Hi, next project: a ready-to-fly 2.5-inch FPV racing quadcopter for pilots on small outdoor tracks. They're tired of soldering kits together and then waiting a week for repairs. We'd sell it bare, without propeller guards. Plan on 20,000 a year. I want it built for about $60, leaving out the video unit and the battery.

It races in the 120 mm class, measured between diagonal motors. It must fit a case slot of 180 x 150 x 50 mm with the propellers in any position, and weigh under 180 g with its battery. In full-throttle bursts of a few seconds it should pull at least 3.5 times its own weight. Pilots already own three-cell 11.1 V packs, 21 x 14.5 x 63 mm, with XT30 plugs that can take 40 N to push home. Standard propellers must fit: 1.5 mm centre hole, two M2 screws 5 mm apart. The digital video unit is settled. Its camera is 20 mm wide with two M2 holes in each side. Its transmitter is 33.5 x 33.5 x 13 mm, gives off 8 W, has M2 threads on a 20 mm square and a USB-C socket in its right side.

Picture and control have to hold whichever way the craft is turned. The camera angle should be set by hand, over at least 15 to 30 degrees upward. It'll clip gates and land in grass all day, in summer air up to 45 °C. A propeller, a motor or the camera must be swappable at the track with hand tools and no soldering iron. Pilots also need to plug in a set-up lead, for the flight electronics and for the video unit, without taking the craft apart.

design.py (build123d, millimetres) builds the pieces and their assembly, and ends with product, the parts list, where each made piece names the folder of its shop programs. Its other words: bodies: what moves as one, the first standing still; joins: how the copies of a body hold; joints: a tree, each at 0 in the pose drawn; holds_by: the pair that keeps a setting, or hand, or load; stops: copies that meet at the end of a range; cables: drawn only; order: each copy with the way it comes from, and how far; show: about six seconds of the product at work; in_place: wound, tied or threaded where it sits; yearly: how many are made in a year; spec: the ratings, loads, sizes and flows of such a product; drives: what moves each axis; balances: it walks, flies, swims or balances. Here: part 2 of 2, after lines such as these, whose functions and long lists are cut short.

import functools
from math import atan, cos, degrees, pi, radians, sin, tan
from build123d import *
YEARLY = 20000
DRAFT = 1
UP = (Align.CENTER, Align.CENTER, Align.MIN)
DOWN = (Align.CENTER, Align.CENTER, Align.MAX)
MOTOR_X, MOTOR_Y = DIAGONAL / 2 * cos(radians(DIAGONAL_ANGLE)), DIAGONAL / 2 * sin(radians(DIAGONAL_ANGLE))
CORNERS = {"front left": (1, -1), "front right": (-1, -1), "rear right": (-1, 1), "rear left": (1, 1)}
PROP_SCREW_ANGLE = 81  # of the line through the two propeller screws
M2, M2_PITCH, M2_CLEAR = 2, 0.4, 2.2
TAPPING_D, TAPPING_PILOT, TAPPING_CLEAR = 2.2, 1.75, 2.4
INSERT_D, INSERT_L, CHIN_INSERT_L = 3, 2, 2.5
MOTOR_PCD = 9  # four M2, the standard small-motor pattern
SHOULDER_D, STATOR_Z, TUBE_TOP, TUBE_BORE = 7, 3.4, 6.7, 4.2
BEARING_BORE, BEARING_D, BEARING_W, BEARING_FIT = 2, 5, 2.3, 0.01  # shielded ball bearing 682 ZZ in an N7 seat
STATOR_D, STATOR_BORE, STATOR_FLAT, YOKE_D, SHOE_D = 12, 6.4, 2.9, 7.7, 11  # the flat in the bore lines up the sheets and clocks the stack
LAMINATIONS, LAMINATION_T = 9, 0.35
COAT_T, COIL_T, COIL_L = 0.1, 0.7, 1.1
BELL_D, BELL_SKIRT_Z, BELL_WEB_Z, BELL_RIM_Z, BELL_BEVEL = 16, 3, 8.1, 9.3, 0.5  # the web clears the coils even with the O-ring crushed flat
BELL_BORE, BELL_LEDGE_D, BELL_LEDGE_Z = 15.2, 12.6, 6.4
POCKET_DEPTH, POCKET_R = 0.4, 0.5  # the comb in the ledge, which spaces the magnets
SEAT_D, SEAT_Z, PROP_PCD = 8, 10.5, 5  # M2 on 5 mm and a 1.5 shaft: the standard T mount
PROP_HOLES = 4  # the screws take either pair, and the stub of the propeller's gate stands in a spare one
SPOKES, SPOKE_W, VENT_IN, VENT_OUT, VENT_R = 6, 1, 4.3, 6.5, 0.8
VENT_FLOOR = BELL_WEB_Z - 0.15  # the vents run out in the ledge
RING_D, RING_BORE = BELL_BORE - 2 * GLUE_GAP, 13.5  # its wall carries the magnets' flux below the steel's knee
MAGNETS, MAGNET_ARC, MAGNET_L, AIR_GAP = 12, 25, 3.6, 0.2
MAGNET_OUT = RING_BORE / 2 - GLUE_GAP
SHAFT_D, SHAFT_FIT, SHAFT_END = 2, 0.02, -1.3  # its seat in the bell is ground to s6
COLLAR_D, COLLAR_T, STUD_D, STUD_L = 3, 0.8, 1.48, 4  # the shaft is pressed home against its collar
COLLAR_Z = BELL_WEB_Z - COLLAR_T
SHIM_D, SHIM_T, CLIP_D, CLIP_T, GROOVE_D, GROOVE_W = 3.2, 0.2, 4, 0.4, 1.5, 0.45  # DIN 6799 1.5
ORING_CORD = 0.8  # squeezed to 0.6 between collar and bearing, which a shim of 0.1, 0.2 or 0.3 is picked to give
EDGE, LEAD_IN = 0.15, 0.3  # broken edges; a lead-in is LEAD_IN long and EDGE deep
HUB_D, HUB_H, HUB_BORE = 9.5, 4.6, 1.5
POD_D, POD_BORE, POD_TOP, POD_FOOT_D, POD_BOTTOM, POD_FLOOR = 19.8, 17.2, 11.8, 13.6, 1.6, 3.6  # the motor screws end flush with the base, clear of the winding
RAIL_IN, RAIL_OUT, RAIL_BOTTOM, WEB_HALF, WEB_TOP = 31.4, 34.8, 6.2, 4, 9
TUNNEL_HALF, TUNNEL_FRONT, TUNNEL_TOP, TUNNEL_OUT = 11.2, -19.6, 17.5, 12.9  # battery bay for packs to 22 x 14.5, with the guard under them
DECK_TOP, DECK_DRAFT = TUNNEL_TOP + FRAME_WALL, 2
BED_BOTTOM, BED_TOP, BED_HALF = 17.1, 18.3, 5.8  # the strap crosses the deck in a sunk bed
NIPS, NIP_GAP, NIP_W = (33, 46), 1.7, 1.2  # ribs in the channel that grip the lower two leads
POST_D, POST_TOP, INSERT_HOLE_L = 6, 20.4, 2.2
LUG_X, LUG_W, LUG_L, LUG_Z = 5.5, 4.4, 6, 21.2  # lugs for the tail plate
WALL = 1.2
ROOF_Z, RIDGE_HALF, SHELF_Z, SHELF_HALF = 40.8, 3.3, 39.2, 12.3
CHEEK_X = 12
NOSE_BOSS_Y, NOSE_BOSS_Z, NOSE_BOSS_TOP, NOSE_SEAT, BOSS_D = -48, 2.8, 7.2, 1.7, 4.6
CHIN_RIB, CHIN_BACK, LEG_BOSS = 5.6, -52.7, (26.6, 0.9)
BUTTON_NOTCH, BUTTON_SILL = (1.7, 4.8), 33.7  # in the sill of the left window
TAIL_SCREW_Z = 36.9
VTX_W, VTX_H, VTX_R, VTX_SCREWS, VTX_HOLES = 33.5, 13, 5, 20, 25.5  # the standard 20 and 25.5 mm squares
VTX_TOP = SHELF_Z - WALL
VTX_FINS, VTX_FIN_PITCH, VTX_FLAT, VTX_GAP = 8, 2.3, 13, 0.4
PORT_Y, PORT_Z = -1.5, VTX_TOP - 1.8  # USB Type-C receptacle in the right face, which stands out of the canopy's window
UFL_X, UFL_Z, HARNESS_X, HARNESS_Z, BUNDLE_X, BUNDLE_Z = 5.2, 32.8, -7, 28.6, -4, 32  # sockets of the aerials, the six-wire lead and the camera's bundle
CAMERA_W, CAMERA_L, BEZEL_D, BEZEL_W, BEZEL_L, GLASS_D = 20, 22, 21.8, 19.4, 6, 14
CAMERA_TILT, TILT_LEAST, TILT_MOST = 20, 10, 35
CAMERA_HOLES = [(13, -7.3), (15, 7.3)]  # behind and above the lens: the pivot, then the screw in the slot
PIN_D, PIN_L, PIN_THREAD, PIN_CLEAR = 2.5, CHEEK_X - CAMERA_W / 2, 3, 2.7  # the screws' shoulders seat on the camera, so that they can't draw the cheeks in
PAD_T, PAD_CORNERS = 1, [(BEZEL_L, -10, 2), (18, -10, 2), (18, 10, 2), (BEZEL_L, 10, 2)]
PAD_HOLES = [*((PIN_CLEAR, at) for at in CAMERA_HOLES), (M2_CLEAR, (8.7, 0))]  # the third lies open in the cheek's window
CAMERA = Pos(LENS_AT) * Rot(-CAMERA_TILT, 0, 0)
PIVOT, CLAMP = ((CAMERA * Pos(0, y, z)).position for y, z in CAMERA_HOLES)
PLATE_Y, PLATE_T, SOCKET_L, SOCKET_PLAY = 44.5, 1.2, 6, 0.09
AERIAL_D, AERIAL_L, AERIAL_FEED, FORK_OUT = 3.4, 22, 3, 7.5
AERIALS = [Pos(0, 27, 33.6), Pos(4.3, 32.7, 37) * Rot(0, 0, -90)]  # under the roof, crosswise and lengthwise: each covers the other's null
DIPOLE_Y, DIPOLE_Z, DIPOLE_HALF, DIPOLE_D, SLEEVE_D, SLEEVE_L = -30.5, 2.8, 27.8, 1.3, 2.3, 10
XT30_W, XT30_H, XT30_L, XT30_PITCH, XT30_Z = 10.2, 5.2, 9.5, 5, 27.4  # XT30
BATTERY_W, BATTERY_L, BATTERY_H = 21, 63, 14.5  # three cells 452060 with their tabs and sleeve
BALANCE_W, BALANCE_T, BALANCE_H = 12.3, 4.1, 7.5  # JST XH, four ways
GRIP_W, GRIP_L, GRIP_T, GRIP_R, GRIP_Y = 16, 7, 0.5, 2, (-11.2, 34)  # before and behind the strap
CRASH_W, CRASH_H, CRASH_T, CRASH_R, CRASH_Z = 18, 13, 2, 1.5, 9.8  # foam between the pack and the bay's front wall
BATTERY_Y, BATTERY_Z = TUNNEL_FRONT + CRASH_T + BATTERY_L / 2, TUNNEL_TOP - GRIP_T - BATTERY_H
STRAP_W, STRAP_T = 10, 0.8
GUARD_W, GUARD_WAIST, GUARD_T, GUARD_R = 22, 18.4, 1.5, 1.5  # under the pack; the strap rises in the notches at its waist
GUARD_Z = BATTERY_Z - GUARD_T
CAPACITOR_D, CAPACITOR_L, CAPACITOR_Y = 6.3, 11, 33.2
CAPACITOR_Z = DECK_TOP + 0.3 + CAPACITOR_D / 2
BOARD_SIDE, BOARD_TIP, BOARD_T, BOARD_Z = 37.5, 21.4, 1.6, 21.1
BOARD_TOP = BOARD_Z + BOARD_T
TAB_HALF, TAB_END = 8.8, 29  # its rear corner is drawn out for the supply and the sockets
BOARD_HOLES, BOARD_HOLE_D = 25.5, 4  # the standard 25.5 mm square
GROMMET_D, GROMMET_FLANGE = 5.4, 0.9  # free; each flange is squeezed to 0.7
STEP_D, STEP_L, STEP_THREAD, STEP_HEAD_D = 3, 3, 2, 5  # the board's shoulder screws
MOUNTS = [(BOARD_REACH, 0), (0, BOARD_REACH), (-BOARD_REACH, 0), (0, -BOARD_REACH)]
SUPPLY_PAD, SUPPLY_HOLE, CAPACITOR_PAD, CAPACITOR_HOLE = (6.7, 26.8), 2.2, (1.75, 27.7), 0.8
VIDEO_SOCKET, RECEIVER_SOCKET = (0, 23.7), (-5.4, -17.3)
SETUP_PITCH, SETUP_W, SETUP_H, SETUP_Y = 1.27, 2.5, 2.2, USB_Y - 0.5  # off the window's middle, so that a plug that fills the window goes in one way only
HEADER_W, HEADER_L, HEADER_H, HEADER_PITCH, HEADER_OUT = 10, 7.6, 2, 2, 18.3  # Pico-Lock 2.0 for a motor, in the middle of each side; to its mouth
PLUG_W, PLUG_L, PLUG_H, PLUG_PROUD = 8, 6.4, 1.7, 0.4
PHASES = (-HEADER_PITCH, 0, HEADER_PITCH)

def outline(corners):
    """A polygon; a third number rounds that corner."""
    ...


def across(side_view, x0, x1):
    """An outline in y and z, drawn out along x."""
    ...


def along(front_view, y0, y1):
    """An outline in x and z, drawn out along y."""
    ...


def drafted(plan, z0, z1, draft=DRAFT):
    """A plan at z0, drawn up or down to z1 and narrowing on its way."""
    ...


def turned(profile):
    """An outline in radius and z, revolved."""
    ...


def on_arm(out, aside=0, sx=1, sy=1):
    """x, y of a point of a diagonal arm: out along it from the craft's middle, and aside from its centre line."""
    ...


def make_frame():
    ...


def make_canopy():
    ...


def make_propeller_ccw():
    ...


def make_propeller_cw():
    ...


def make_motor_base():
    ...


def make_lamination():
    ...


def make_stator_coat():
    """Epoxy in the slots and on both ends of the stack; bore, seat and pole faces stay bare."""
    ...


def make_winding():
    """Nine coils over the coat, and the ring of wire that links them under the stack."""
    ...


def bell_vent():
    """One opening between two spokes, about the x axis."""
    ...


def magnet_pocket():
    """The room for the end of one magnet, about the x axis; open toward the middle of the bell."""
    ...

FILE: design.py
def make_bell():
    bore, rim = SHAFT_D / 2, BELL_D / 2
    with BuildPart() as bell:
        add(turned([(BELL_BORE / 2 + EDGE, BELL_SKIRT_Z), (rim, BELL_SKIRT_Z), (rim, BELL_RIM_Z - BELL_BEVEL), (rim - BELL_BEVEL, BELL_RIM_Z), (SEAT_D / 2, BELL_RIM_Z),
                    (SEAT_D / 2, SEAT_Z - EDGE), (SEAT_D / 2 - EDGE, SEAT_Z), (bore, SEAT_Z), (bore, BELL_WEB_Z + LEAD_IN), (bore + EDGE, BELL_WEB_Z), (BELL_LEDGE_D / 2, BELL_WEB_Z),
                    (BELL_LEDGE_D / 2, BELL_LEDGE_Z), (BELL_BORE / 2, BELL_LEDGE_Z), (BELL_BORE / 2, BELL_SKIRT_Z + LEAD_IN)]))
        with BuildSketch(Plane.XY.offset(BELL_LEDGE_Z)):
            with PolarLocations(0, MAGNETS):
                add(magnet_pocket())
        extrude(amount=POCKET_DEPTH, mode=Mode.SUBTRACT)
        with BuildSketch(Plane.XY.offset(VENT_FLOOR)):
            with PolarLocations(0, SPOKES, 180 / SPOKES):
                add(bell_vent())
        extrude(amount=SEAT_Z, mode=Mode.SUBTRACT)
        with PolarLocations(PROP_PCD / 2, PROP_HOLES):
            Cylinder(M2 / 2, 3 * SEAT_Z, mode=Mode.SUBTRACT)
    return bell.part


RING_L = BELL_LEDGE_Z - BELL_SKIRT_Z


def make_flux_ring():
    with BuildPart() as ring:
        add(turned([(RING_BORE / 2, 0), (RING_D / 2, 0), (RING_D / 2, RING_L - LEAD_IN), (RING_D / 2 - EDGE, RING_L), (RING_BORE / 2, RING_L)]))
    return ring.part


def make_magnet():
    with BuildPart() as magnet:
        with BuildSketch(Plane.XZ):
            add(outline([(STATOR_D / 2 + AIR_GAP, 0), (MAGNET_OUT, 0), (MAGNET_OUT, MAGNET_L), (STATOR_D / 2 + AIR_GAP, MAGNET_L)]))
        revolve(axis=Axis.Z, revolution_arc=MAGNET_ARC)
    return magnet.part


def make_shaft():
    journal, seat, stud, top = SHAFT_D / 2, (SHAFT_D + SHAFT_FIT) / 2, STUD_D / 2, SEAT_Z + STUD_L
    groove, shoulder = -SHIM_T - CLIP_T, SEAT_Z - 0.1
    with BuildPart() as shaft:
        add(turned([(0, SHAFT_END), (journal - EDGE, SHAFT_END), (journal, SHAFT_END + LEAD_IN), (journal, groove), (GROOVE_D / 2, groove), (GROOVE_D / 2, groove + GROOVE_W),
                    (journal, groove + GROOVE_W), (journal, COLLAR_Z), (COLLAR_D / 2, COLLAR_Z), (COLLAR_D / 2, BELL_WEB_Z), (seat, BELL_WEB_Z), (seat, shoulder - EDGE),
                    (seat - EDGE, shoulder), (stud, shoulder), (stud, top - LEAD_IN), (stud - EDGE, top), (0, top)]))
    return shaft.part


def ring(inner_d, outer_d, height):
    with BuildPart() as part:
        Cylinder(outer_d / 2, height, align=UP)
        Cylinder(inner_d / 2, height, align=UP, mode=Mode.SUBTRACT)
    return part.part


def make_bearing_outer():
    """With its shields."""
    with BuildPart() as outer:
        add(turned([(1.63, 0.15), (2.05, 0.15), (2.05, 0), (BEARING_D / 2, 0), (BEARING_D / 2, BEARING_W), (2.05, BEARING_W), (2.05, BEARING_W - 0.15), (1.63, BEARING_W - 0.15)]))
    return outer.part


def make_bearing_inner():
    return ring(BEARING_BORE, 3.2, BEARING_W)


def make_shim():
    return ring(SHAFT_D + 0.05, SHIM_D, SHIM_T)


def make_clip():
    with BuildPart() as clip:
        add(ring(GROOVE_D, CLIP_D, CLIP_T))
        extrude(outline([(0, -0.64), (0.5, -0.64), (CLIP_D, -1.6), (CLIP_D, 1.6), (0.5, 0.64), (0, 0.64)]), amount=CLIP_T, mode=Mode.SUBTRACT)
    return clip.part


def make_o_ring():
    with BuildPart() as o_ring:
        Torus((SHAFT_D + ORING_CORD) / 2, ORING_CORD / 2)
    return o_ring.part


# ================================================================ Video unit and aerials
def make_transmitter():
    """Origin in the middle of its top; ribbed on the left, smooth on the right."""
    half = VTX_W / 2
    with BuildPart() as case:
        with BuildSketch():
            RectangleRounded(VTX_W, VTX_W, VTX_R)
        extrude(amount=-VTX_H)
        add(along([(-half - 1, -VTX_H), (half + 1, -VTX_H), (half + 1, -2.9), (half - 2.4, 0), (-half - 1, 0)], -half, half), mode=Mode.INTERSECT)
        add(across([(-half - 1, -VTX_H), (half + 1, -VTX_H), (half + 1, -2.5), (VTX_FLAT - 0.2, 0), (0.2 - VTX_FLAT, 0), (-half - 1, -2.5)], -half, half), mode=Mode.INTERSECT)
        with Locations((half, 0, 0)):
            with GridLocations(1, VTX_FIN_PITCH, 1, VTX_FINS):
                Box(8.4, 1.4, 5, mode=Mode.SUBTRACT)  # between the ribs
            with GridLocations(1, VTX_FIN_PITCH, 1, VTX_FINS - 2):
                Box(21, 1.4, 3, mode=Mode.SUBTRACT)
        with BuildSketch():  # stepped corners round the towers of the outer holes
            with GridLocations(VTX_W, VTX_W, 2, 2):
                Rectangle(9, 13.5)
            with GridLocations(VTX_HOLES, VTX_HOLES, 2, 2):
                RegularPolygon(3.1, 8, rotation=22.5, mode=Mode.SUBTRACT)
        extrude(amount=-3.4, mode=Mode.SUBTRACT)
        with GridLocations(VTX_HOLES, VTX_HOLES, 2, 2):
            Cylinder(0.8, 6, mode=Mode.SUBTRACT)
        with GridLocations(VTX_SCREWS, VTX_SCREWS, 2, 2):
            Cylinder(M2 / 2, 8, mode=Mode.SUBTRACT)
        with Locations((half, -1.5, -3.3)):
            Box(3, 11.4, 0.7, mode=Mode.SUBTRACT)  # memory card slot
        with Locations((half, sum(BUTTON_NOTCH) / 2, BUTTON_SILL - VTX_TOP)):
            Box(0.4, 1.8, 0.8)  # link button
        with BuildSketch(Plane((-half - 0.2, PORT_Y, PORT_Z - VTX_TOP), x_dir=(0, 1, 0), z_dir=(1, 0, 0))) as lip:  # USB Type-C
            SlotOverall(9, 3.2)
        extrude(amount=1)
        with BuildSketch(lip.workplanes[0]):
            SlotOverall(8.4, 2.6)
            Rectangle(6.7, 0.7, mode=Mode.SUBTRACT)
        extrude(amount=6.2, mode=Mode.SUBTRACT)
        with Locations((0, half, UFL_Z - VTX_TOP)):  # two U.FL sockets, and the keeper that is screwed over their plugs
            with GridLocations(2 * UFL_X, 1, 2, 1):
                Box(2.6, 6, 2.4, mode=Mode.SUBTRACT)
            with Locations((0, 0, 1.4)):
                Box(2 * UFL_X + 5, 1, 1.4)
        with Locations((HARNESS_X, half, HARNESS_Z - VTX_TOP)):
            Box(7, 5, 2.4, mode=Mode.SUBTRACT)
        with Locations((BUNDLE_X, -half, BUNDLE_Z - VTX_TOP)):
            Box(9, 5, 1.6, mode=Mode.SUBTRACT)
    return case.part


def make_camera():
    """Origin in the middle of the lens; it looks along -y."""
    half, corner = CAMERA_W / 2, 3
    with BuildPart() as camera:
        with BuildSketch(Plane.XZ):
            Circle(BEZEL_D / 2)
            Rectangle(BEZEL_W, BEZEL_D + 1, mode=Mode.INTERSECT)
        extrude(amount=-BEZEL_L)
        chamfer(camera.faces().sort_by(Axis.Y)[0].edges(), 0.4)
        with BuildSketch(Plane.XZ.offset(-0.5)):  # petals of the lens hood, above and below
            Circle(BEZEL_D / 2)
            Circle(BEZEL_D / 2 - 0.8, mode=Mode.SUBTRACT)
            Rectangle(12.6, BEZEL_D + 1, mode=Mode.INTERSECT)
        extrude(amount=1.2)
        add(across([(BEZEL_L, -half), (CAMERA_L - corner, -half), (CAMERA_L, corner - half), (CAMERA_L, half - corner), (CAMERA_L - corner, half), (BEZEL_L, half)], -half, half))
        with BuildSketch(Plane.XZ):
            Circle(GLASS_D / 2 + 0.3)
        extrude(amount=-1.5, mode=Mode.SUBTRACT)
        with BuildSketch(Plane.XZ):  # step round the glass
            Circle(GLASS_D / 2 + 0.7)
        extrude(amount=-0.3, mode=Mode.SUBTRACT)
        for side in (-1, 1):
            with BuildSketch(Plane.YZ.offset(side * half)):
                with Locations(*CAMERA_HOLES):
                    Circle(M2 / 2)
            extrude(amount=-side * 4, mode=Mode.SUBTRACT)
    return camera.part


def make_lens():
    with BuildPart() as lens:
        with BuildSketch():
            with BuildLine():
                Polyline((0, -0.6), (0, 1.5), (GLASS_D / 2, 1.5), (GLASS_D / 2, 0.3))
                TangentArc((0, -0.6), (GLASS_D / 2, 0.3), tangent=(1, 0))
            make_face()
        revolve(axis=Axis.Y)
    return lens.part


def make_camera_pad():
    """Drawn flat: x is back from the lens, y is up."""
    with BuildPart() as pad:
        with BuildSketch():
            add(outline(PAD_CORNERS))
            for d, at in PAD_HOLES:
                with Locations(at):
                    Circle(d / 2, mode=Mode.SUBTRACT)
        extrude(amount=PAD_T)
    return pad.part


def make_dipole():
    """The receiver's T aerial, along z."""
    wire, sleeve, start = DIPOLE_D / 2, SLEEVE_D / 2, DIPOLE_HALF - SLEEVE_L
    with BuildPart() as dipole:
        add(turned([(0, 0), (1.2, 0), (1.2, 3), (wire, 3.5), (wire, start), (sleeve - 0.2, start + 0.3), (sleeve, DIPOLE_HALF, 1), (0, DIPOLE_HALF)]))
        mirror(about=Plane.XY)
    return dipole.part


def make_video_aerial():
    """A T dipole along x, fed in its middle from -y."""
    with BuildPart() as aerial:
        Cylinder(AERIAL_D / 2, AERIAL_L, rotation=(0, 90, 0))
        fillet(aerial.edges().filter_by(GeomType.CIRCLE), 1.2)
        Cylinder(1, AERIAL_FEED, rotation=(90, 0, 0), align=UP)
    return aerial.part


def xt30_section(grow=0):
    """Two corners are cut, so that it goes in one way only."""
    w, h, key = XT30_W / 2 + grow, XT30_H / 2 + grow, 1.5 + grow * 0.6
    return outline([(-w, -h), (w - key, -h), (w, key - h), (w, h - key), (w - key, h), (-w, h)])


def make_tail_plate():
    """Drawn flat: y is the height above the floor, and the plug's socket stands up along z, toward the nose."""
    side = [(10.3, DECK_TOP), (10.3, 21.8, 0.8), (8.5, 22.6), (8.3, 36.6, 0.8), (RIDGE_HALF - 0.4, ROOF_Z - WALL - 0.3)]
    with BuildPart() as plate:
        extrude(outline(side + [(-x, *rest) for x, *rest in side[::-1]]), amount=PLATE_T)
        with Locations((0, XT30_Z)):
            add(drafted(xt30_section(1.05), PLATE_T, SOCKET_L, 0.6))
            add(drafted(xt30_section(SOCKET_PLAY), SOCKET_L, 0, 0.6), mode=Mode.SUBTRACT)
        with Locations((-LUG_X, LUG_Z), (LUG_X, LUG_Z), (0, TAIL_SCREW_Z)):
            Cylinder(TAPPING_CLEAR / 2, PLATE_T, align=UP, mode=Mode.SUBTRACT)
    return plate.part


# ================================================================ Supply and board
def make_plug():
    """XT30 male; its mouth is at z = 0."""
    with BuildPart() as plug:
        extrude(xt30_section(), amount=XT30_L)
        extrude(xt30_section(-0.6), amount=6, mode=Mode.SUBTRACT)
        with Locations((-XT30_PITCH / 2, 0, 1), (XT30_PITCH / 2, 0, 1)):
            Cylinder(1, XT30_L + 1.5, align=UP)  # pins and solder cups
    return plug.part


def make_battery_socket():
    """XT30 female, on the battery's leads."""
    with BuildPart() as socket:
        extrude(xt30_section(), amount=-6.5)
        extrude(xt30_section(-0.6), amount=5.8)
        with Locations((-XT30_PITCH / 2, 0), (XT30_PITCH / 2, 0)):
            Cylinder(1, 6, align=UP, mode=Mode.SUBTRACT)
    return socket.part


def make_battery():
    with BuildPart() as battery:
        Box(BATTERY_W, BATTERY_L, BATTERY_H, align=UP)
        fillet(battery.edges(), 1.2)
        with Locations((0, BATTERY_L / 2 + BALANCE_T / 2, 0.2)):  # the balance plug, folded against its end
            Box(BALANCE_W, BALANCE_T, BALANCE_H, align=UP)
    return battery.part


def make_grip_pad():
    with BuildPart() as pad:
        with BuildSketch():
            RectangleRounded(GRIP_W, GRIP_L, GRIP_R)
        extrude(amount=GRIP_T)
    return pad.part


def make_crash_pad():
    with BuildPart() as pad:
        with BuildSketch():
            RectangleRounded(CRASH_W, CRASH_H, CRASH_R)
        extrude(amount=CRASH_T)
    return pad.part


def make_pack_guard():
    """Origin under the middle of the battery."""
    edge, waist, end, notch = GUARD_W / 2, GUARD_WAIST / 2, BATTERY_L / 2, STRAP_W / 2 + 0.3
    side = [(edge, -end, GUARD_R), (edge, -BATTERY_Y - notch), (waist, -BATTERY_Y - notch, 0.5), (waist, notch - BATTERY_Y, 0.5), (edge, notch - BATTERY_Y), (edge, end, GUARD_R)]
    with BuildPart() as guard:
        add(drafted(outline(side + [(-x, *rest) for x, *rest in side[::-1]]), GUARD_T, 0))
    return guard.part


def make_strap():
    """Round the battery with its guard and over the deck; origin at the guard's underside."""
    # one closed turn; its buckle and overlap lie against the side of the battery
    height = BED_TOP - GUARD_Z
    with BuildPart() as strap:
        with BuildSketch(Plane.XZ):
            with Locations((0, height / 2)):
                add(outline([(x * (BATTERY_W / 2 + STRAP_T), z * (height / 2 + STRAP_T), STRAP_T + (0.1 if z > 0 else 1.2)) for x, z in ((-1, -1), (1, -1), (1, 1), (-1, 1))]))
                add(outline([(x * BATTERY_W / 2, z * height / 2, 0.1 if z > 0 else 1.2) for x, z in ((-1, -1), (1, -1), (1, 1), (-1, 1))]), mode=Mode.SUBTRACT)
        extrude(amount=STRAP_W / 2, both=True)
    return strap.part


def make_capacitor():
    with BuildPart() as can:
        Cylinder(CAPACITOR_D / 2, CAPACITOR_L)
        fillet(can.edges().filter_by(GeomType.CIRCLE), 0.4)
    return can.part


def board_plan(tab=True):
    diagonal = BOARD_SIDE * cos(pi / 4)
    cut = diagonal - BOARD_TIP
    rear = [(TAB_HALF, diagonal - TAB_HALF, 1), (TAB_HALF, TAB_END, 1)] if tab else [(cut, BOARD_TIP)]
    left = [(cut, -BOARD_TIP), (BOARD_TIP, -cut), (BOARD_TIP, cut), *rear]
    return outline(left + [(-x, *rest) for x, *rest in left[::-1]])


def make_control_board():
    with BuildPart() as board:
        with BuildSketch():
            add(board_plan())
            with Locations(*MOUNTS):
                Circle(BOARD_HOLE_D / 2, mode=Mode.SUBTRACT)
            for (x, y), d in ((SUPPLY_PAD, SUPPLY_HOLE), (CAPACITOR_PAD, CAPACITOR_HOLE)):
                with Locations((-x, y), (x, y)):
                    Circle(d / 2, mode=Mode.SUBTRACT)
        extrude(amount=BOARD_T)
    return board.part


def make_motor_plug():
    """Origin under the middle of the socket's mouth; the leads leave along x. One cut corner keys it."""
    key = 0.6
    with BuildPart() as plug:
        add(across([(-PLUG_W / 2, HEADER_H - PLUG_H), (PLUG_W / 2, HEADER_H - PLUG_H), (PLUG_W / 2, HEADER_H - key), (PLUG_W / 2 - key, HEADER_H), (0.3 - PLUG_W / 2, HEADER_H),
                    (0.3 - PLUG_W / 2, HEADER_H - 0.3), (-PLUG_W / 2, HEADER_H - 0.3)], PLUG_PROUD - PLUG_L, PLUG_PROUD))
    return plug.part


def make_motor_socket():
    with BuildPart() as socket:
        Box(HEADER_L - 0.6, HEADER_W, HEADER_H, align=(Align.MAX, Align.CENTER, Align.MIN))
        add(make_motor_plug(), mode=Mode.SUBTRACT)
        with Locations(*((-HEADER_L, y) for y in PHASES)):
            Box(1, 0.7, 0.2, align=(Align.MIN, Align.CENTER, Align.MIN))  # solder tails
    return socket.part


def make_setup_socket():
    """Origin in the middle of its soldered face; its four contacts open downward."""
    with BuildPart() as socket:
        Box(4 * SETUP_PITCH, SETUP_W, SETUP_H, align=DOWN)
        with Locations((0, 0, -SETUP_H)):
            with GridLocations(SETUP_PITCH, 1, 4, 1):
                Box(0.6, 0.6, 1.8, align=UP, mode=Mode.SUBTRACT)
    return socket.part


GROMMET_H = BOARD_T + 2 * GROMMET_FLANGE


def make_grommet():
    flange, waist = GROMMET_D / 2, BOARD_HOLE_D / 2
    with BuildPart() as grommet:
        add(turned([(STEP_D / 2, 0), (flange, 0), (flange, GROMMET_FLANGE), (waist, GROMMET_FLANGE), (waist, GROMMET_FLANGE + BOARD_T), (flange, GROMMET_FLANGE + BOARD_T),
                    (flange, GROMMET_H, 0.3), (STEP_D / 2, GROMMET_H)]))
    return grommet.part


# ================================================================ Screws
def make_cap_screw(length):
    """ISO 4762 M2, with rings round its head."""
    rings = [point for z in (0.4, 0.8, 1.2) for point in ((1.9, z - 0.08), (1.83, z), (1.9, z + 0.08))]
    with BuildPart() as screw:
        add(turned([(0, -length), (0.75, -length), (M2 / 2, 0.24 - length), (M2 / 2, 0), (1.9, 0), *rings, (1.9, 1.8), (1.75, 2), (0, 2)]))
        with BuildSketch(Plane.XY.offset(2)):
            RegularPolygon(0.75, 6, major_radius=False)
        extrude(amount=-1.1, mode=Mode.SUBTRACT)
    return screw.part


def make_camera_screw():
    with BuildPart() as screw:
        add(make_cap_screw(PIN_L + PIN_THREAD))
        Cylinder(PIN_D / 2, PIN_L, align=DOWN)
    return screw.part


def pan_screw(d, length, point, tip_d, head_d, head_h):
    with BuildPart() as screw:
        add(turned([(0, -length), (tip_d / 2, -length), (d / 2, point - length), (d / 2, 0), (head_d / 2, 0), (head_d / 2, 0.5 * head_h), (0.3 * head_d, head_h), (0, head_h)]))
        with Locations((0, 0, head_h)):
            Box(2, 0.5, 1.8, mode=Mode.SUBTRACT)
            Box(0.5, 2, 1.8, mode=Mode.SUBTRACT)
    return screw.part


def make_pan_screw(length):
    """ISO 7045 M2."""
    return pan_screw(M2, length, 0.24, 1.5, 4, 1.6)


def make_tapping_screw(length):
    return pan_screw(TAPPING_D, length, 1.76, 0.4, 4.2, 1.83)


def make_board_screw():
    """Its shoulder seats on the insert, and so sets the squeeze of the grommet."""
    with BuildPart() as screw:
        add(pan_screw(M2, STEP_L + STEP_THREAD, 0.24, 1.5, STEP_HEAD_D, 1.2))
        Cylinder(STEP_D / 2, STEP_L, align=DOWN)
    return screw.part


def make_insert(length=INSERT_L):
    with BuildPart() as insert:
        Cylinder(INSERT_D / 2, length, align=DOWN)
        Cylinder(M2 / 2, length, align=DOWN, mode=Mode.SUBTRACT)
    return insert.part


# ================================================================ Places
MOTORS = [Pos(sx * MOTOR_X, sy * MOTOR_Y, POD_FLOOR) for sx, sy in CORNERS.values()]
ROTORS = [motor * Rot(0, 0, (0 if sx > 0 else 180) - sx * sy * PROP_SCREW_ANGLE) for motor, (sx, sy) in zip(MOTORS, CORNERS.values())]
STATORS = [motor * Rot(0, 0, 90 * k) for k, motor in zip((1, 0, 3, 2), MOTORS)]  # each is turned so that its leads leave along the arm
HEADERS = [Rot(0, 0, sy * (90 - 45 * sx)) * Pos(HEADER_OUT, 0, BOARD_TOP) for sx, sy in CORNERS.values()]
FLIP = Rot(180, 0, 0)
FORWARD, AFT = Rot(90, 0, 0), Rot(-90, 0, 0)  # turn z toward the nose, toward the tail
TAIL_FACE = PLATE_Y + PLATE_T
BEARING_Z = (0, TUBE_TOP - BEARING_W)
POLES = [Rot(0, 0, k * 360 / MAGNETS - MAGNET_ARC / 2) * Pos(0, 0, BELL_LEDGE_Z + POCKET_DEPTH - MAGNET_L) for k in range(MAGNETS)]


if __name__ == "__main__":
    base, lamination, winding, bell, flux_ring, magnet, shaft = (make() for make in (make_motor_base, make_lamination, make_winding, make_bell, make_flux_ring, make_magnet, make_shaft))
    outer, inner, shim, clip, o_ring = (make() for make in (make_bearing_outer, make_bearing_inner, make_shim, make_clip, make_o_ring))
    ccw, cw, pad, aerial, grommet, insert = (make() for make in (make_propeller_ccw, make_propeller_cw, make_camera_pad, make_video_aerial, make_grommet, make_insert))
    coat, motor_socket, motor_plug, grip_pad = (make() for make in (make_stator_coat, make_motor_socket, make_motor_plug, make_grip_pad))
    prop_screw, roof_screw, camera_screw = make_cap_screw(7), make_cap_screw(4), make_camera_screw()
    motor_screw, board_screw, leg_screw, tail_screw = make_pan_screw(4), make_board_screw(), make_tapping_screw(9.5), make_tapping_screw(6.5)
    assembly = Compound(children=[
        Location() * make_frame(),  # Frame-1
        Location() * make_canopy(),  # Canopy-1
        Pos(0, TAIL_FACE, 0) * FORWARD * make_tail_plate(),  # Tail plate-1
        *[stator * base for stator in STATORS],  # Motor base
        *[stator * Pos(0, 0, STATOR_Z + k * LAMINATION_T) * lamination for stator in STATORS for k in range(LAMINATIONS)],  # Lamination
        *[stator * Pos(0, 0, STATOR_Z) * coat for stator in STATORS],  # Stator coat
        *[stator * Pos(0, 0, STATOR_Z) * winding for stator in STATORS],  # Winding
        *[motor * Pos(0, 0, z) * outer for motor in MOTORS for z in BEARING_Z],  # Bearing outer ring
        *[rotor * Pos(0, 0, z) * inner for rotor in ROTORS for z in BEARING_Z],  # Bearing inner ring
        *[rotor * bell for rotor in ROTORS],  # Bell
        *[rotor * Pos(0, 0, BELL_SKIRT_Z) * flux_ring for rotor in ROTORS],  # Flux ring
        *[rotor * pole * magnet for rotor in ROTORS for pole in POLES[::2]],  # Magnet
        *[rotor * pole * magnet for rotor in ROTORS for pole in POLES[1::2]],  # South magnet
        *[rotor * shaft for rotor in ROTORS],  # Shaft
        *[rotor * Pos(0, 0, (TUBE_TOP + COLLAR_Z) / 2) * o_ring for rotor in ROTORS],  # O-ring
        *[rotor * Pos(0, 0, -SHIM_T) * shim for rotor in ROTORS],  # Shim
        *[rotor * Pos(0, 0, -SHIM_T - CLIP_T) * clip for rotor in ROTORS],  # Shaft clip
        *[rotor * Pos(0, 0, SEAT_Z) * ccw for rotor in ROTORS[::2]],  # Propeller CCW
        *[rotor * Pos(0, 0, SEAT_Z) * cw for rotor in ROTORS[1::2]],  # Propeller CW
        *[rotor * Pos(side * PROP_PCD / 2, 0, SEAT_Z + HUB_H) * prop_screw for rotor in ROTORS for side in (-1, 1)],  # Propeller screw
        *[motor * Rot(0, 0, 90 * k) * Pos(MOTOR_PCD / 2, 0, POD_BOTTOM - POD_FLOOR) * FLIP * motor_screw for motor in MOTORS for k in range(4)],  # Motor screw
        *[Pos(x, y, POST_TOP) * insert for x, y in MOUNTS],  # Insert
        *[Pos(x, y, BOARD_Z - GROMMET_FLANGE) * grommet for x, y in MOUNTS],  # Grommet
        Pos(0, 0, BOARD_Z) * make_control_board(),  # Control board-1
        *[Pos(x, y, POST_TOP + STEP_L) * board_screw for x, y in MOUNTS],  # Board screw
        *[header * motor_socket for header in HEADERS],  # Motor socket
        *[header * motor_plug for header in HEADERS],  # Motor plug
        Pos(0, SETUP_Y, BOARD_Z) * make_setup_socket(),  # Set-up socket-1
        Pos(0, CAPACITOR_Y, CAPACITOR_Z) * Rot(0, 90, 0) * make_capacitor(),  # Capacitor-1
        Pos(0, TAIL_FACE, XT30_Z) * FORWARD * make_plug(),  # Battery plug-1
        Pos(0, TAIL_FACE, XT30_Z) * FORWARD * make_battery_socket(),  # Battery socket-1
        Pos(0, BATTERY_Y, BATTERY_Z) * make_battery(),  # Battery-1
        *[Pos(0, y, TUNNEL_TOP - GRIP_T) * grip_pad for y in GRIP_Y],  # Grip pad
        Pos(0, TUNNEL_FRONT - 0.3 + CRASH_Z * tan(radians(DRAFT)), CRASH_Z) * Rot(-90 - DRAFT, 0, 0) * make_crash_pad(),  # Crash pad-1
        Pos(0, BATTERY_Y, GUARD_Z) * make_pack_guard(),  # Pack guard-1
        Pos(0, 0, GUARD_Z) * make_strap(),  # Strap-1
        Pos(0, 0, VTX_TOP) * make_transmitter(),  # Transmitter-1
        *[Pos(sx * VTX_SCREWS / 2, sy * VTX_SCREWS / 2, SHELF_Z) * roof_screw for sx, sy in CORNERS.values()],  # Roof screw
        CAMERA * make_camera(),  # Camera-1
        CAMERA * make_lens(),  # Lens-1
        *[CAMERA * Location(Plane.YZ.offset(x)) * pad for x in (CAMERA_W / 2, -CAMERA_W / 2 - PAD_T)],  # Camera pad
        *[Pos(side * CHEEK_X, hole.Y, hole.Z) * Rot(0, side * 90, 0) * camera_screw for side in (1, -1) for hole in (PIVOT, CLAMP)],  # Camera screw
        Pos(0, DIPOLE_Y, DIPOLE_Z) * Rot(0, 90, 0) * make_dipole(),  # Receiver aerial-1
        *[place * aerial for place in AERIALS],  # Video aerial
        Pos(0, NOSE_BOSS_Y, NOSE_BOSS_Z) * FLIP * make_insert(CHIN_INSERT_L),  # Chin insert-1
        Pos(0, NOSE_BOSS_Y, NOSE_SEAT) * FLIP * motor_screw,  # Chin screw-1
        *[Pos(side * LEG_BOSS[0], LEG_BOSS[1], RAIL_BOTTOM) * FLIP * leg_screw for side in (1, -1)],  # Leg screw
        *[Pos(x, TAIL_FACE, z) * AFT * tail_screw for x, z in ((LUG_X, LUG_Z), (-LUG_X, LUG_Z), (0, TAIL_SCREW_Z))],  # Tail screw
    ])


# ================================================================ Product
def copies(name, motor, each=1):
    """The copies of a piece that belong to motor 1 to 4."""
    return [f"{name}-{(motor - 1) * each + k + 1}" for k in range(each)]


def propeller_of(motor):
    return f"Propeller {'CCW' if motor % 2 else 'CW'}-{(motor + 1) // 2}"


def magnets_of(m):
    return [*copies("Magnet", m, MAGNETS // 2), *copies("South magnet", m, MAGNETS // 2)]


def rotor_copies(m):
    single = [copy for name in ("Bell", "Flux ring", "Shaft", "O-ring", "Shim", "Shaft clip") for copy in copies(name, m)]
    return [*single, *magnets_of(m), *copies("Bearing inner ring", m, 2), propeller_of(m), *copies("Propeller screw", m, 2)]


def motor_joins(m):
    sheets = copies("Lamination", m, LAMINATIONS)
    return [[f"Shaft-{m}", f"Bell-{m}", "press"], [f"Flux ring-{m}", f"Bell-{m}", "glue"],
            *([magnet, f"Flux ring-{m}", "glue"] for magnet in magnets_of(m)),
            *([upper, lower, "glue"] for lower, upper in zip(sheets, sheets[1:])), *([sheet, f"Motor base-{m}", "glue"] for sheet in sheets),
            [f"Stator coat-{m}", sheets[-1], "glue"], [f"Winding-{m}", f"Stator coat-{m}", "glue"],  # wound round the coated teeth and varnished
            *([bearing, f"Motor base-{m}", "press"] for bearing in copies("Bearing outer ring", m, 2)),
            # the inner rings are a push fit, pinched between O-ring and shim, so that the bell comes off when its clip is pulled
            *([bearing, f"Shaft-{m}", "press"] for bearing in copies("Bearing inner ring", m, 2)),
            [f"Motor socket-{m}", "Control board-1", "solder"], [f"Motor plug-{m}", f"Motor socket-{m}", "press"]]  # plugged by hand, and held by its side locks


ABOVE, BELOW, BEHIND = [0, 0, 1], [0, 0, -1], [0, 1, 0]


def put(names, way, travel):
    return {"put": [names] if isinstance(names, str) else list(names), "from": way, "travel": travel}

def motor_steps(m):
    lower, upper = zip(copies("Bearing outer ring", m, 2), copies("Bearing inner ring", m, 2))
    closed_side = ROTORS[m - 1].x_axis.direction * -1
    first, *sheets = copies("Lamination", m, LAMINATIONS)
    return [
        # the magnets drop into their pockets, north and south in turn; the cured rotor is balanced to G6.3 with putty inside its skirt
        {"group": f"rotor {m}", "steps": [{"put": [f"Bell-{m}"]}, put(f"Shaft-{m}", BELOW, 14), put(f"Flux ring-{m}", BELOW, 10),
                                          put(magnets_of(m), BELOW, 10), put(f"O-ring-{m}", BELOW, 10)]},
        # the sheets are stacked on a mandrel that has the flat of their bore, and baked together
        {"group": f"stator {m}", "steps": [{"put": [first]}, *(put(sheet, ABOVE, 6) for sheet in sheets),
                                           {"put": [f"Stator coat-{m}"], "in_place": "poured"}, {"put": [f"Winding-{m}"], "in_place": "wound"}]},
        {"group": f"motor {m}", "steps": [{"put": [f"Motor base-{m}"]}, put(lower, BELOW, 4), put(upper, ABOVE, 4), put(f"@stator {m}", ABOVE, 6),
                                          put(f"@rotor {m}", ABOVE, 12), put(f"Shim-{m}", BELOW, 3), put(f"Shaft clip-{m}", list(closed_side), 10)]},
        put(f"@motor {m}", ABOVE, 14), put(copies("Motor screw", m, 4), BELOW, 6)]


def phase_leads(sx, sy):
    """Three leads from the winding, under the bell, along the channel in the arm, up through the strap's slot and round the board's edge into their plug."""
    motor, diagonal, leads = (MOTOR_X + MOTOR_Y) * cos(pi / 4), cos(pi / 4), []
    for pin, aside, z in zip(PHASES, (0.45, 0, -0.45), (4.3, 5.15, 4.3)):
        arm = [(motor - 4.4, aside * 2 - 0.7, POD_FLOOR + STATOR_Z - COIL_T), (motor - 6, aside - 0.3, z + 0.4), (motor - 8, aside, z), (NIPS[1], aside, z + 0.6),
               (NIPS[0], aside, z + 1.2), (24, aside, z + 1.4), (18, aside, z + 2.2)]
        step = pin * 0.55
        slot = [(14.8, 3.3 + step, 9.8), (13.3, 3.4 + step, 12.9), (14.25 - step / 2, 5.6 + step, 16.4), (14.8 - step, 11.2 + step, 17.7)]
        loop = [((out - along) * diagonal, (out + along) * diagonal, height) for out, along, height in
                ((21.4, pin - 0.5, 20.6), (20.7, pin - 0.1, 22.9), (HEADER_OUT + PLUG_PROUD, pin, BOARD_TOP + HEADER_H - PLUG_H / 2))]
        leads.append(lead(1, "black", *((*on_arm(out, side, sx, sy), height) for out, side, height in arm), *((sx * x, sy * y, height) for x, y, height in slot + loop)))
    return leads


def lead(d, colour, *points):
    return {"d": d, "finish": f"{colour} silicone", "through": [p if isinstance(p[0], str) else ["frame", list(p)] for p in points]}


def supply_leads(side, colour):
    pin, (pad_x, pad_y), (hole_x, hole_y) = side * XT30_PITCH / 2, SUPPLY_PAD, CAPACITOR_PAD
    pack_end, socket_end, cup = BATTERY_Y + BATTERY_L / 2, TAIL_FACE + 6.5, TAIL_FACE - XT30_L - 2.5
    under_tab = [(7, 31, 21.2), (5, 29.2, 20.2)] if side > 0 else [(8.2, 32.8, 21.2), (6.4, 29.4, 19.4), (0.4, 28.8, 19.4)]
    return [lead(2.2, colour, (pin, pack_end, 13), (pin, socket_end, 13.2), (pin, socket_end + 6.6, 20.2), (pin, socket_end, XT30_Z)),
            lead(2.2, colour, (pin, cup, XT30_Z), (side * 4, 30.4, XT30_Z - 0.2), (side * 6.1, 27.7, 25.6), (side * pad_x, pad_y, BOARD_TOP)),
            lead(0.6, colour, (CAPACITOR_L / 2, CAPACITOR_Y - side * 1.25, CAPACITOR_Z), *under_tab, (side * (hole_x + 0.4), hole_y + 0.3, 20.1), (side * hole_x, hole_y, BOARD_Z))]


def aerial_lead(place, side, *way):
    """From an aerial's feed to its socket; both hang in the canopy, and are plugged before they go in."""
    return lead(1.1, "black", tuple((place * Pos(0, -AERIAL_FEED)).position), *way, (side * UFL_X, VTX_W / 2 + 1.5, UFL_Z), (side * UFL_X, VTX_W / 2 - 2.5, UFL_Z))


def on_camera(*point):
    return ["camera", list((CAMERA * Pos(*point)).position)]


MOTOR_NUMBERS = range(1, 5)
VIDEO_UNIT = "digital HD video unit, 7.4 to 26.4 V: "
BEARING_682 = "miniature ball bearing 682 ZZ, 2 x 5 x 2.3"
ARC_MAGNET = "neodymium arc magnet N52H, 13.5 x 12.4 x 3.6, 25 degrees, magnetised radially, "
PICO_LOCK = "Pico-Lock 2.0 connector, three ways, 5.5 A, 9 A in bursts, "
PATCH = " with locking patch"  # of nylon: liquid thread lock cracks polycarbonate


def tapped(start, end):
    return {"male": False, "d": M2, "pitch": M2_PITCH, "from": list(start), "to": list(end)}


product = {
    "name": "2.5-inch FPV quadcopter",
    "yearly": YEARLY,
    "pieces": {
        "Frame": {"folder": "frame", "material": "PA6-GF30", "finish": "#343436 plastic"},
        "Canopy": {"folder": "canopy", "material": "PC-ABS", "finish": "#cdb8ea chrome paint", "inside": "black plastic"},
        "Tail plate": {"folder": "tail_plate", "material": "PA6-GF30", "finish": "#343436 plastic"},
        "Pack guard": {"folder": "pack_guard", "material": "PA6-GF30", "finish": "#343436 plastic"},
        "Propeller CCW": {"folder": "propeller_ccw", "material": "PC", "finish": "#8f8f92 plastic"},  # both hands are smoked and half clear
        "Propeller CW": {"folder": "propeller_cw", "material": "PC", "finish": "#8f8f92 plastic"},
        "Motor base": {"folder": "motor_base", "material": "aluminium 7075-T6", "finish": "black anodised"},
        "Lamination": {"folder": "lamination", "material": "electrical steel M270-35A", "finish": "steel"},
        "Bell": {"folder": "bell", "material": "aluminium 7075-T6", "finish": "black anodised"},
        "Flux ring": {"folder": "flux_ring", "material": "free-cutting steel 11SMnPb30", "finish": "nickel"},
        "Shaft": {"folder": "shaft", "material": "stainless steel 420", "finish": "stainless steel"},
        "Control board": {"folder": "control_board", "material": "FR4", "finish": "black plastic"},
        "Grommet": {"folder": "grommet", "material": "silicone", "finish": "dark grey rubber"},
        "Camera pad": {"folder": "camera_pad", "material": "foam", "finish": "dark grey rubber"},
        "Grip pad": {"folder": "grip_pad", "material": "rubber CR", "finish": "black rubber"},
        "Crash pad": {"folder": "crash_pad", "material": "foam", "finish": "black rubber"},
        "Stator coat": {"bought": "insulating epoxy resin for stator coating, class F, 0.1 thick", "material": "resin", "finish": "dark green plastic", "grams": 0.04},
        # only the wire is bought: the maker winds 12 turns on each tooth and joins the phases in delta, 0.13 ohm between leads
        "Winding": {"bought": "enamelled copper wire 0.224, wound as a three-phase motor winding, nine coils, 7000 rpm/V, 9 A", "material": "copper", "finish": "copper", "grams": 0.6},
        "Magnet": {"bought": ARC_MAGNET + "north inside", "material": "neodymium", "finish": "nickel", "grams": 0.04},
        "South magnet": {"bought": ARC_MAGNET + "south inside", "material": "neodymium", "finish": "nickel", "grams": 0.04},
        "Motor socket": {"bought": PICO_LOCK + "right-angle header", "material": "PA6", "finish": "black plastic", "grams": 0.14},
        "Motor plug": {"bought": PICO_LOCK + "keyed crimp housing", "material": "PA6", "finish": "black plastic", "grams": 0.14},
        "Set-up socket": {"bought": "low-profile socket strip, 1.27 pitch, four ways, 2.2 high", "material": "PA6", "finish": "black plastic", "grams": 0.06},
        "Bearing outer ring": {"bought": BEARING_682, "material": "steel", "finish": "steel", "grams": 0.13},
        "Bearing inner ring": {"bought": BEARING_682, "material": "steel", "finish": "steel", "grams": 0.06},
        "O-ring": {"bought": "ORING 2x0.8", "material": "silicone"},  # 40 Shore A
        "Shim": {"bought": "brass shim washer 2 x 3.2 x 0.2, picked from a set of 0.1, 0.2 and 0.3", "material": "brass", "finish": "brass", "grams": 0.01},
        "Shaft clip": {"bought": "DIN6799 1.5"},
        "Propeller screw": {"bought": "propeller socket cap screw M2 x 7" + PATCH, "material": "steel", "finish": "#58585a nickel", "grams": 0.25,
                            "threads": [{"male": True, "d": M2, "pitch": M2_PITCH, "from": [0, 0, 0], "to": [0, 0, -7]}]},
        "Roof screw": {"bought": "ISO4762 M2x4" + PATCH, "material": "steel", "finish": "#58585a nickel"},
        "Camera screw": {"bought": "socket shoulder screw M2, shoulder 2.5 x 2," + PATCH, "material": "steel", "finish": "#58585a nickel", "grams": 0.25,
                         "threads": [{"male": True, "d": M2, "pitch": M2_PITCH, "from": [0, 0, -PIN_L], "to": [0, 0, -PIN_L - PIN_THREAD]}]},
        "Motor screw": {"bought": "ISO7045 M2x4" + PATCH, "finish": "blackened steel"},
        "Board screw": {"bought": "damper shoulder screw M2, shoulder 3 x 3, head 5," + PATCH, "material": "steel", "finish": "blackened steel", "grams": 0.35,
                        "threads": [{"male": True, "d": M2, "pitch": M2_PITCH, "from": [0, 0, -STEP_L], "to": [0, 0, -STEP_L - STEP_THREAD]}]},
        "Chin screw": {"bought": "ISO7045 M2x4" + PATCH, "finish": "blackened steel"},
        "Leg screw": {"bought": "TAPPING 2.2x9.5", "finish": "blackened steel"},
        "Tail screw": {"bought": "TAPPING 2.2x6.5", "finish": "blackened steel"},
        "Insert": {"bought": "INSERT M2x2"},
        "Chin insert": {"bought": "INSERT M2x2.5"},
        "Transmitter": {"bought": VIDEO_UNIT + "transmitter 33.5 x 33.5 x 13, 8 W", "material": "aluminium", "finish": "#262626 paint", "grams": 15.6,
                        "threads": [tapped((sx * VTX_SCREWS / 2, sy * VTX_SCREWS / 2, 0), (sx * VTX_SCREWS / 2, sy * VTX_SCREWS / 2, -4)) for sx, sy in CORNERS.values()]},
        "Camera": {"bought": VIDEO_UNIT + "camera 20 mm, 155 degrees", "material": "aluminium", "finish": "#1e1e1e paint", "grams": 15.4,
                   "threads": [tapped((side * CAMERA_W / 2, y, z), (side * (CAMERA_W / 2 - 4), y, z)) for side in (-1, 1) for y, z in CAMERA_HOLES]},
        "Lens": {"bought": VIDEO_UNIT + "camera 20 mm, 155 degrees", "material": "glass", "finish": "#08080c paint", "grams": 1},
        "Video aerial": {"bought": "5.8 GHz T dipole antenna with coaxial lead and U.FL plug", "material": "PVC", "finish": "black plastic", "grams": 1.2},
        "Receiver aerial": {"bought": "2.4 GHz T dipole antenna with coaxial lead 0.8 and U.FL plug, 2 high", "material": "PVC", "finish": "black plastic", "grams": 0.8},
        "Capacitor": {"bought": "electrolytic capacitor 220 uF 25 V, low ESR, 6.3 x 11", "material": "aluminium", "finish": "black plastic", "grams": 0.6},
        "Battery plug": {"bought": "XT30U connector, male, 20 A, 40 A for a minute", "material": "PA6", "finish": "yellow plastic", "grams": 0.8},
        "Battery socket": {"bought": "XT30U connector, female, 20 A, 40 A for a minute", "material": "PA6", "finish": "yellow plastic", "grams": 0.9},
        # taken out and charged on a balance charger; it has no cut-off of its own, which would drop the craft in flight
        "Battery": {"bought": "lithium polymer battery pack 3S, 11.1 V, 450 mAh, 95 C, with balance plug", "material": "lithium polymer", "finish": "black plastic", "grams": 39},
        "Strap": {"bought": "hook-and-loop battery strap 10 x 100", "material": "fabric", "finish": "black fabric", "grams": 0.8},
    },
    "bodies": {
        "frame": ["Frame-1"],
        **{f"{corner} rotor": rotor_copies(m) for m, corner in enumerate(CORNERS, 1)},
        "camera": ["Camera-1", "Lens-1", *copies("Camera pad", 1, 2), *copies("Camera screw", 1, 4)],
    },
    "joins": [
        *(join for m in MOTOR_NUMBERS for join in motor_joins(m)),
        *([insert, "Frame-1", "press"] for insert in copies("Insert", 1, 4)), ["Chin insert-1", "Canopy-1", "press"],  # knurled, and melted in
        *([aerial, "Canopy-1", "glue"] for aerial in copies("Video aerial", 1, 2)),
        ["Battery plug-1", "Tail plate-1", "glue"],
        ["Set-up socket-1", "Control board-1", "solder"],
        ["Battery socket-1", "Battery plug-1", "press"],  # plugged by hand, and held by its sprung contacts
        ["Capacitor-1", "Frame-1", "glue"], ["Receiver aerial-1", "Frame-1", "glue"], *([pad, "Frame-1", "glue"] for pad in ("Grip pad-1", "Grip pad-2", "Crash pad-1")),
        *([pad, "Camera-1", "glue"] for pad in copies("Camera pad", 1, 2)),
        ["Strap-1", "Battery-1", "tie"], ["Strap-1", "Pack guard-1", "tie"], ["Strap-1", "Frame-1", "tie"],  # pulled tight and closed by hook and loop
    ],
    "joints": [
        *({"name": corner, "type": "hinge", "on": "frame", "moves": f"{corner} rotor", "at": [sx * MOTOR_X, sy * MOTOR_Y, POD_FLOOR], "axis": [0, 0, -sx * sy]}
          for corner, (sx, sy) in CORNERS.items()),
        {"name": "camera tilt", "type": "hinge", "on": "frame", "moves": "camera", "at": list(PIVOT), "axis": [-1, 0, 0],
         "range": [TILT_LEAST - CAMERA_TILT, TILT_MOST - CAMERA_TILT], "holds_by": ["Camera pad-1", "Canopy-1"]},
    ],
    "stops": [{"joint": "camera tilt", "at": tilt - CAMERA_TILT, "between": ["Camera screw-2", "Canopy-1"]} for tilt in (TILT_LEAST, TILT_MOST)],
    # 7000 rpm/V is 1.36 mN m an ampere: 8 mN m at 6 A, 12 at the controller's limit of 9 A mean, which gives 36,000 rpm and 1.6 N of thrust at a standstill.
    # It hovers at 18,000 rpm on 0.40 N a rotor; in a fast dive the rotors unload and reach 50,000.
    "drives": [{"joint": corner, "by": [f"Winding-{m}", f"Bell-{m}"], "rated": 0.008, "peak": 0.012, "speed": 50000 * 6, "brake": False} for m, corner in enumerate(CORNERS, 1)],
    "balances": True,
    # Rails: VBAT, 10.5 to 12.6 V and 37 A at most, from the pack through the XT30 and 18 AWG leads and the board's 50 A fuse, with the capacitor behind it;
    #        5 V, 0.5 A, from the board's step-down converter; 3.3 V, 0.2 A, from its regulator, for the five processors, the inertial sensor and the receiver.
    # Motors 1 to 4: each from its own 25 A three-phase bridge on VBAT, by a keyed plug and three leads in the channel of its arm.
    #        Each bridge returns through its own 2 milliohm shunt. Its controller pulses at 48 kHz and holds the mean current to 9 A, falling back to 6 A after 5 s above that;
    #        its comparator ends a pulse at 16 A, above the crest of the ripple, if the rotor jams. It holds 50,000 rpm at most and shuts a stalled motor off.
    #        No brakes or encoders: it senses back-EMF.
    # Transmitter: VBAT, 0.8 A, and serial lines by the six-wire lead. Camera: from the transmitter by its coaxial bundle. Both lie flat, 1 thick. Aerials: one coaxial lead each.
    # Pack: the flight processor reads its volts, sums the controllers' amperes, warns at 10.5 V and lands at 9.9 V.
    # Set-up: 5 V, ground and the two data lines of USB by the four-way socket; a diode keeps the board's 5 V from the computer.
    # Stop: the radio's disarm switch, or a lost link, shuts all four bridges; pulling the XT30 isolates the pack.
    "cables": [
        *(wire for sx, sy in CORNERS.values() for wire in phase_leads(sx, sy)),
        *supply_leads(-1, "red"), *supply_leads(1, "black"),
        # the camera's bundle leaves high on its back, and so stays above the deck's edge at the steepest tilt
        lead(1, "black", on_camera(8, 19.5, 9.5), on_camera(8, 20.5, 11.3), (7.6, -22.6, 28.4), (5, -22.4, 31.4), (0, -22, 32.4), (-3.4, -19.6, BUNDLE_Z), (BUNDLE_X, 2 - VTX_W / 2, BUNDLE_Z)),
        # formed to a loop that lies along the tail; it lets the canopy be held 35 above its place while the lead is plugged into its upright socket
        lead(1, "grey", (HARNESS_X, VTX_W / 2 - 2.5, HARNESS_Z), (-7.5, 21, 28.8), (-8.8, 28, 29), (-8.4, 35, 30), (-5, 38, 30.9), (-1.5, 35, 30.9), (-0.2, 29, 30.9), (0, 24.8, 30),
             (*VIDEO_SOCKET, BOARD_TOP + 4)),
        aerial_lead(AERIALS[0], 1, (1.2, 21.6, 33.4), (4.2, 20.2, 33)), aerial_lead(AERIALS[1], -1, (-1.6, 31.2, 37), (-3, 26, 36.8), (-4.6, 21.4, 34.2)),
        lead(0.8, "black", (0, DIPOLE_Y + 1.2, DIPOLE_Z), (-3, -26, 3.4), (-7.8, -23.6, 7), (-9.6, -22.6, 12.5), (-10, -21.7, 16), (-9.9, -21.4, 20), (-8.4, -20.2, 23.2),
             (*RECEIVER_SOCKET, BOARD_TOP + 1.5)),
    ],
    "order": [
        {"put": ["Frame-1"]}, put(copies("Insert", 1, 4), ABOVE, 5),
        *(step for m in MOTOR_NUMBERS for step in motor_steps(m)),
        put("Receiver aerial-1", BELOW, 6), put(copies("Grip pad", 1, 2), BELOW, 18), put("Crash pad-1", BEHIND, 68),  # the strap is laid open in its slots here, and listed where it is closed
        # the leads of the capacitor and of the battery plug are soldered through their holes on the bench
        {"group": "board", "steps": [{"put": ["Control board-1"]}, put(copies("Motor socket", 1, 4), ABOVE, 5), put("Set-up socket-1", BELOW, 5), put(copies("Grommet", 1, 4), ABOVE, 5)]},
        put("@board", ABOVE, 10), put(copies("Board screw", 1, 4), ABOVE, 8), put("Capacitor-1", ABOVE, 8),
        *(put(f"Motor plug-{m}", list(header.x_axis.direction), 8) for m, header in enumerate(HEADERS, 1)),
        {"group": "tail", "steps": [{"put": ["Tail plate-1"]}, put(["Battery plug-1"], [0, -1, 0], 12)]},
        put("@tail", ABOVE, 12), put(["Tail screw-1", "Tail screw-2"], BEHIND, 8),
        {"group": "camera", "steps": [{"put": ["Camera-1", "Lens-1"]}, put("Camera pad-1", [1, 0, 0], 4), put("Camera pad-2", [-1, 0, 0], 4)]},
        {"group": "canopy", "steps": [{"put": ["Canopy-1"]}, put("Chin insert-1", BELOW, 5), {"put": ["@camera"], "path": [[0, 7.6, -1], [0, 0, -35]]},
                                      put(["Camera screw-1", "Camera screw-2"], [1, 0, 0], 7), put(["Camera screw-3", "Camera screw-4"], [-1, 0, 0], 7),
                                      put("Transmitter-1", BELOW, 38), put(copies("Roof screw", 1, 4), ABOVE, 6), put("Video aerial-2", BELOW, 30), put("Video aerial-1", BELOW, 30)]},
        put("@canopy", ABOVE, 40), put(["Chin screw-1", "Leg screw-1", "Leg screw-2"], BELOW, 16), put("Tail screw-3", BEHIND, 16),
        *(step for m in MOTOR_NUMBERS for step in (put(propeller_of(m), ABOVE, 8), put(copies("Propeller screw", m, 2), ABOVE, 9))),
        put("Battery-1", BEHIND, 68), put("Pack guard-1", BELOW, 12), {"put": ["Strap-1"], "in_place": "threaded"}, put("Battery socket-1", BEHIND, 12),
    ],
    "show": [
        {"move": {"camera tilt": TILT_MOST - CAMERA_TILT}, "seconds": 0.8},
        {"move": {"camera tilt": 0}, "seconds": 0.7},
        {"move": {corner: 360 for corner in CORNERS}, "seconds": 1.5},
        {"move": {corner: 2520 for corner in CORNERS}, "seconds": 3, "steady": True},
    ],
    "spec": {"grams": 162, "volts": 11.1,
             "loads": [*({"on": propeller_of(m), "newtons": 2, "way": ABOVE} for m in MOTOR_NUMBERS),  # thrust
                       {"on": "Battery plug-1", "newtons": 40, "way": [0, -1, 0]}]},  # plugging in
}
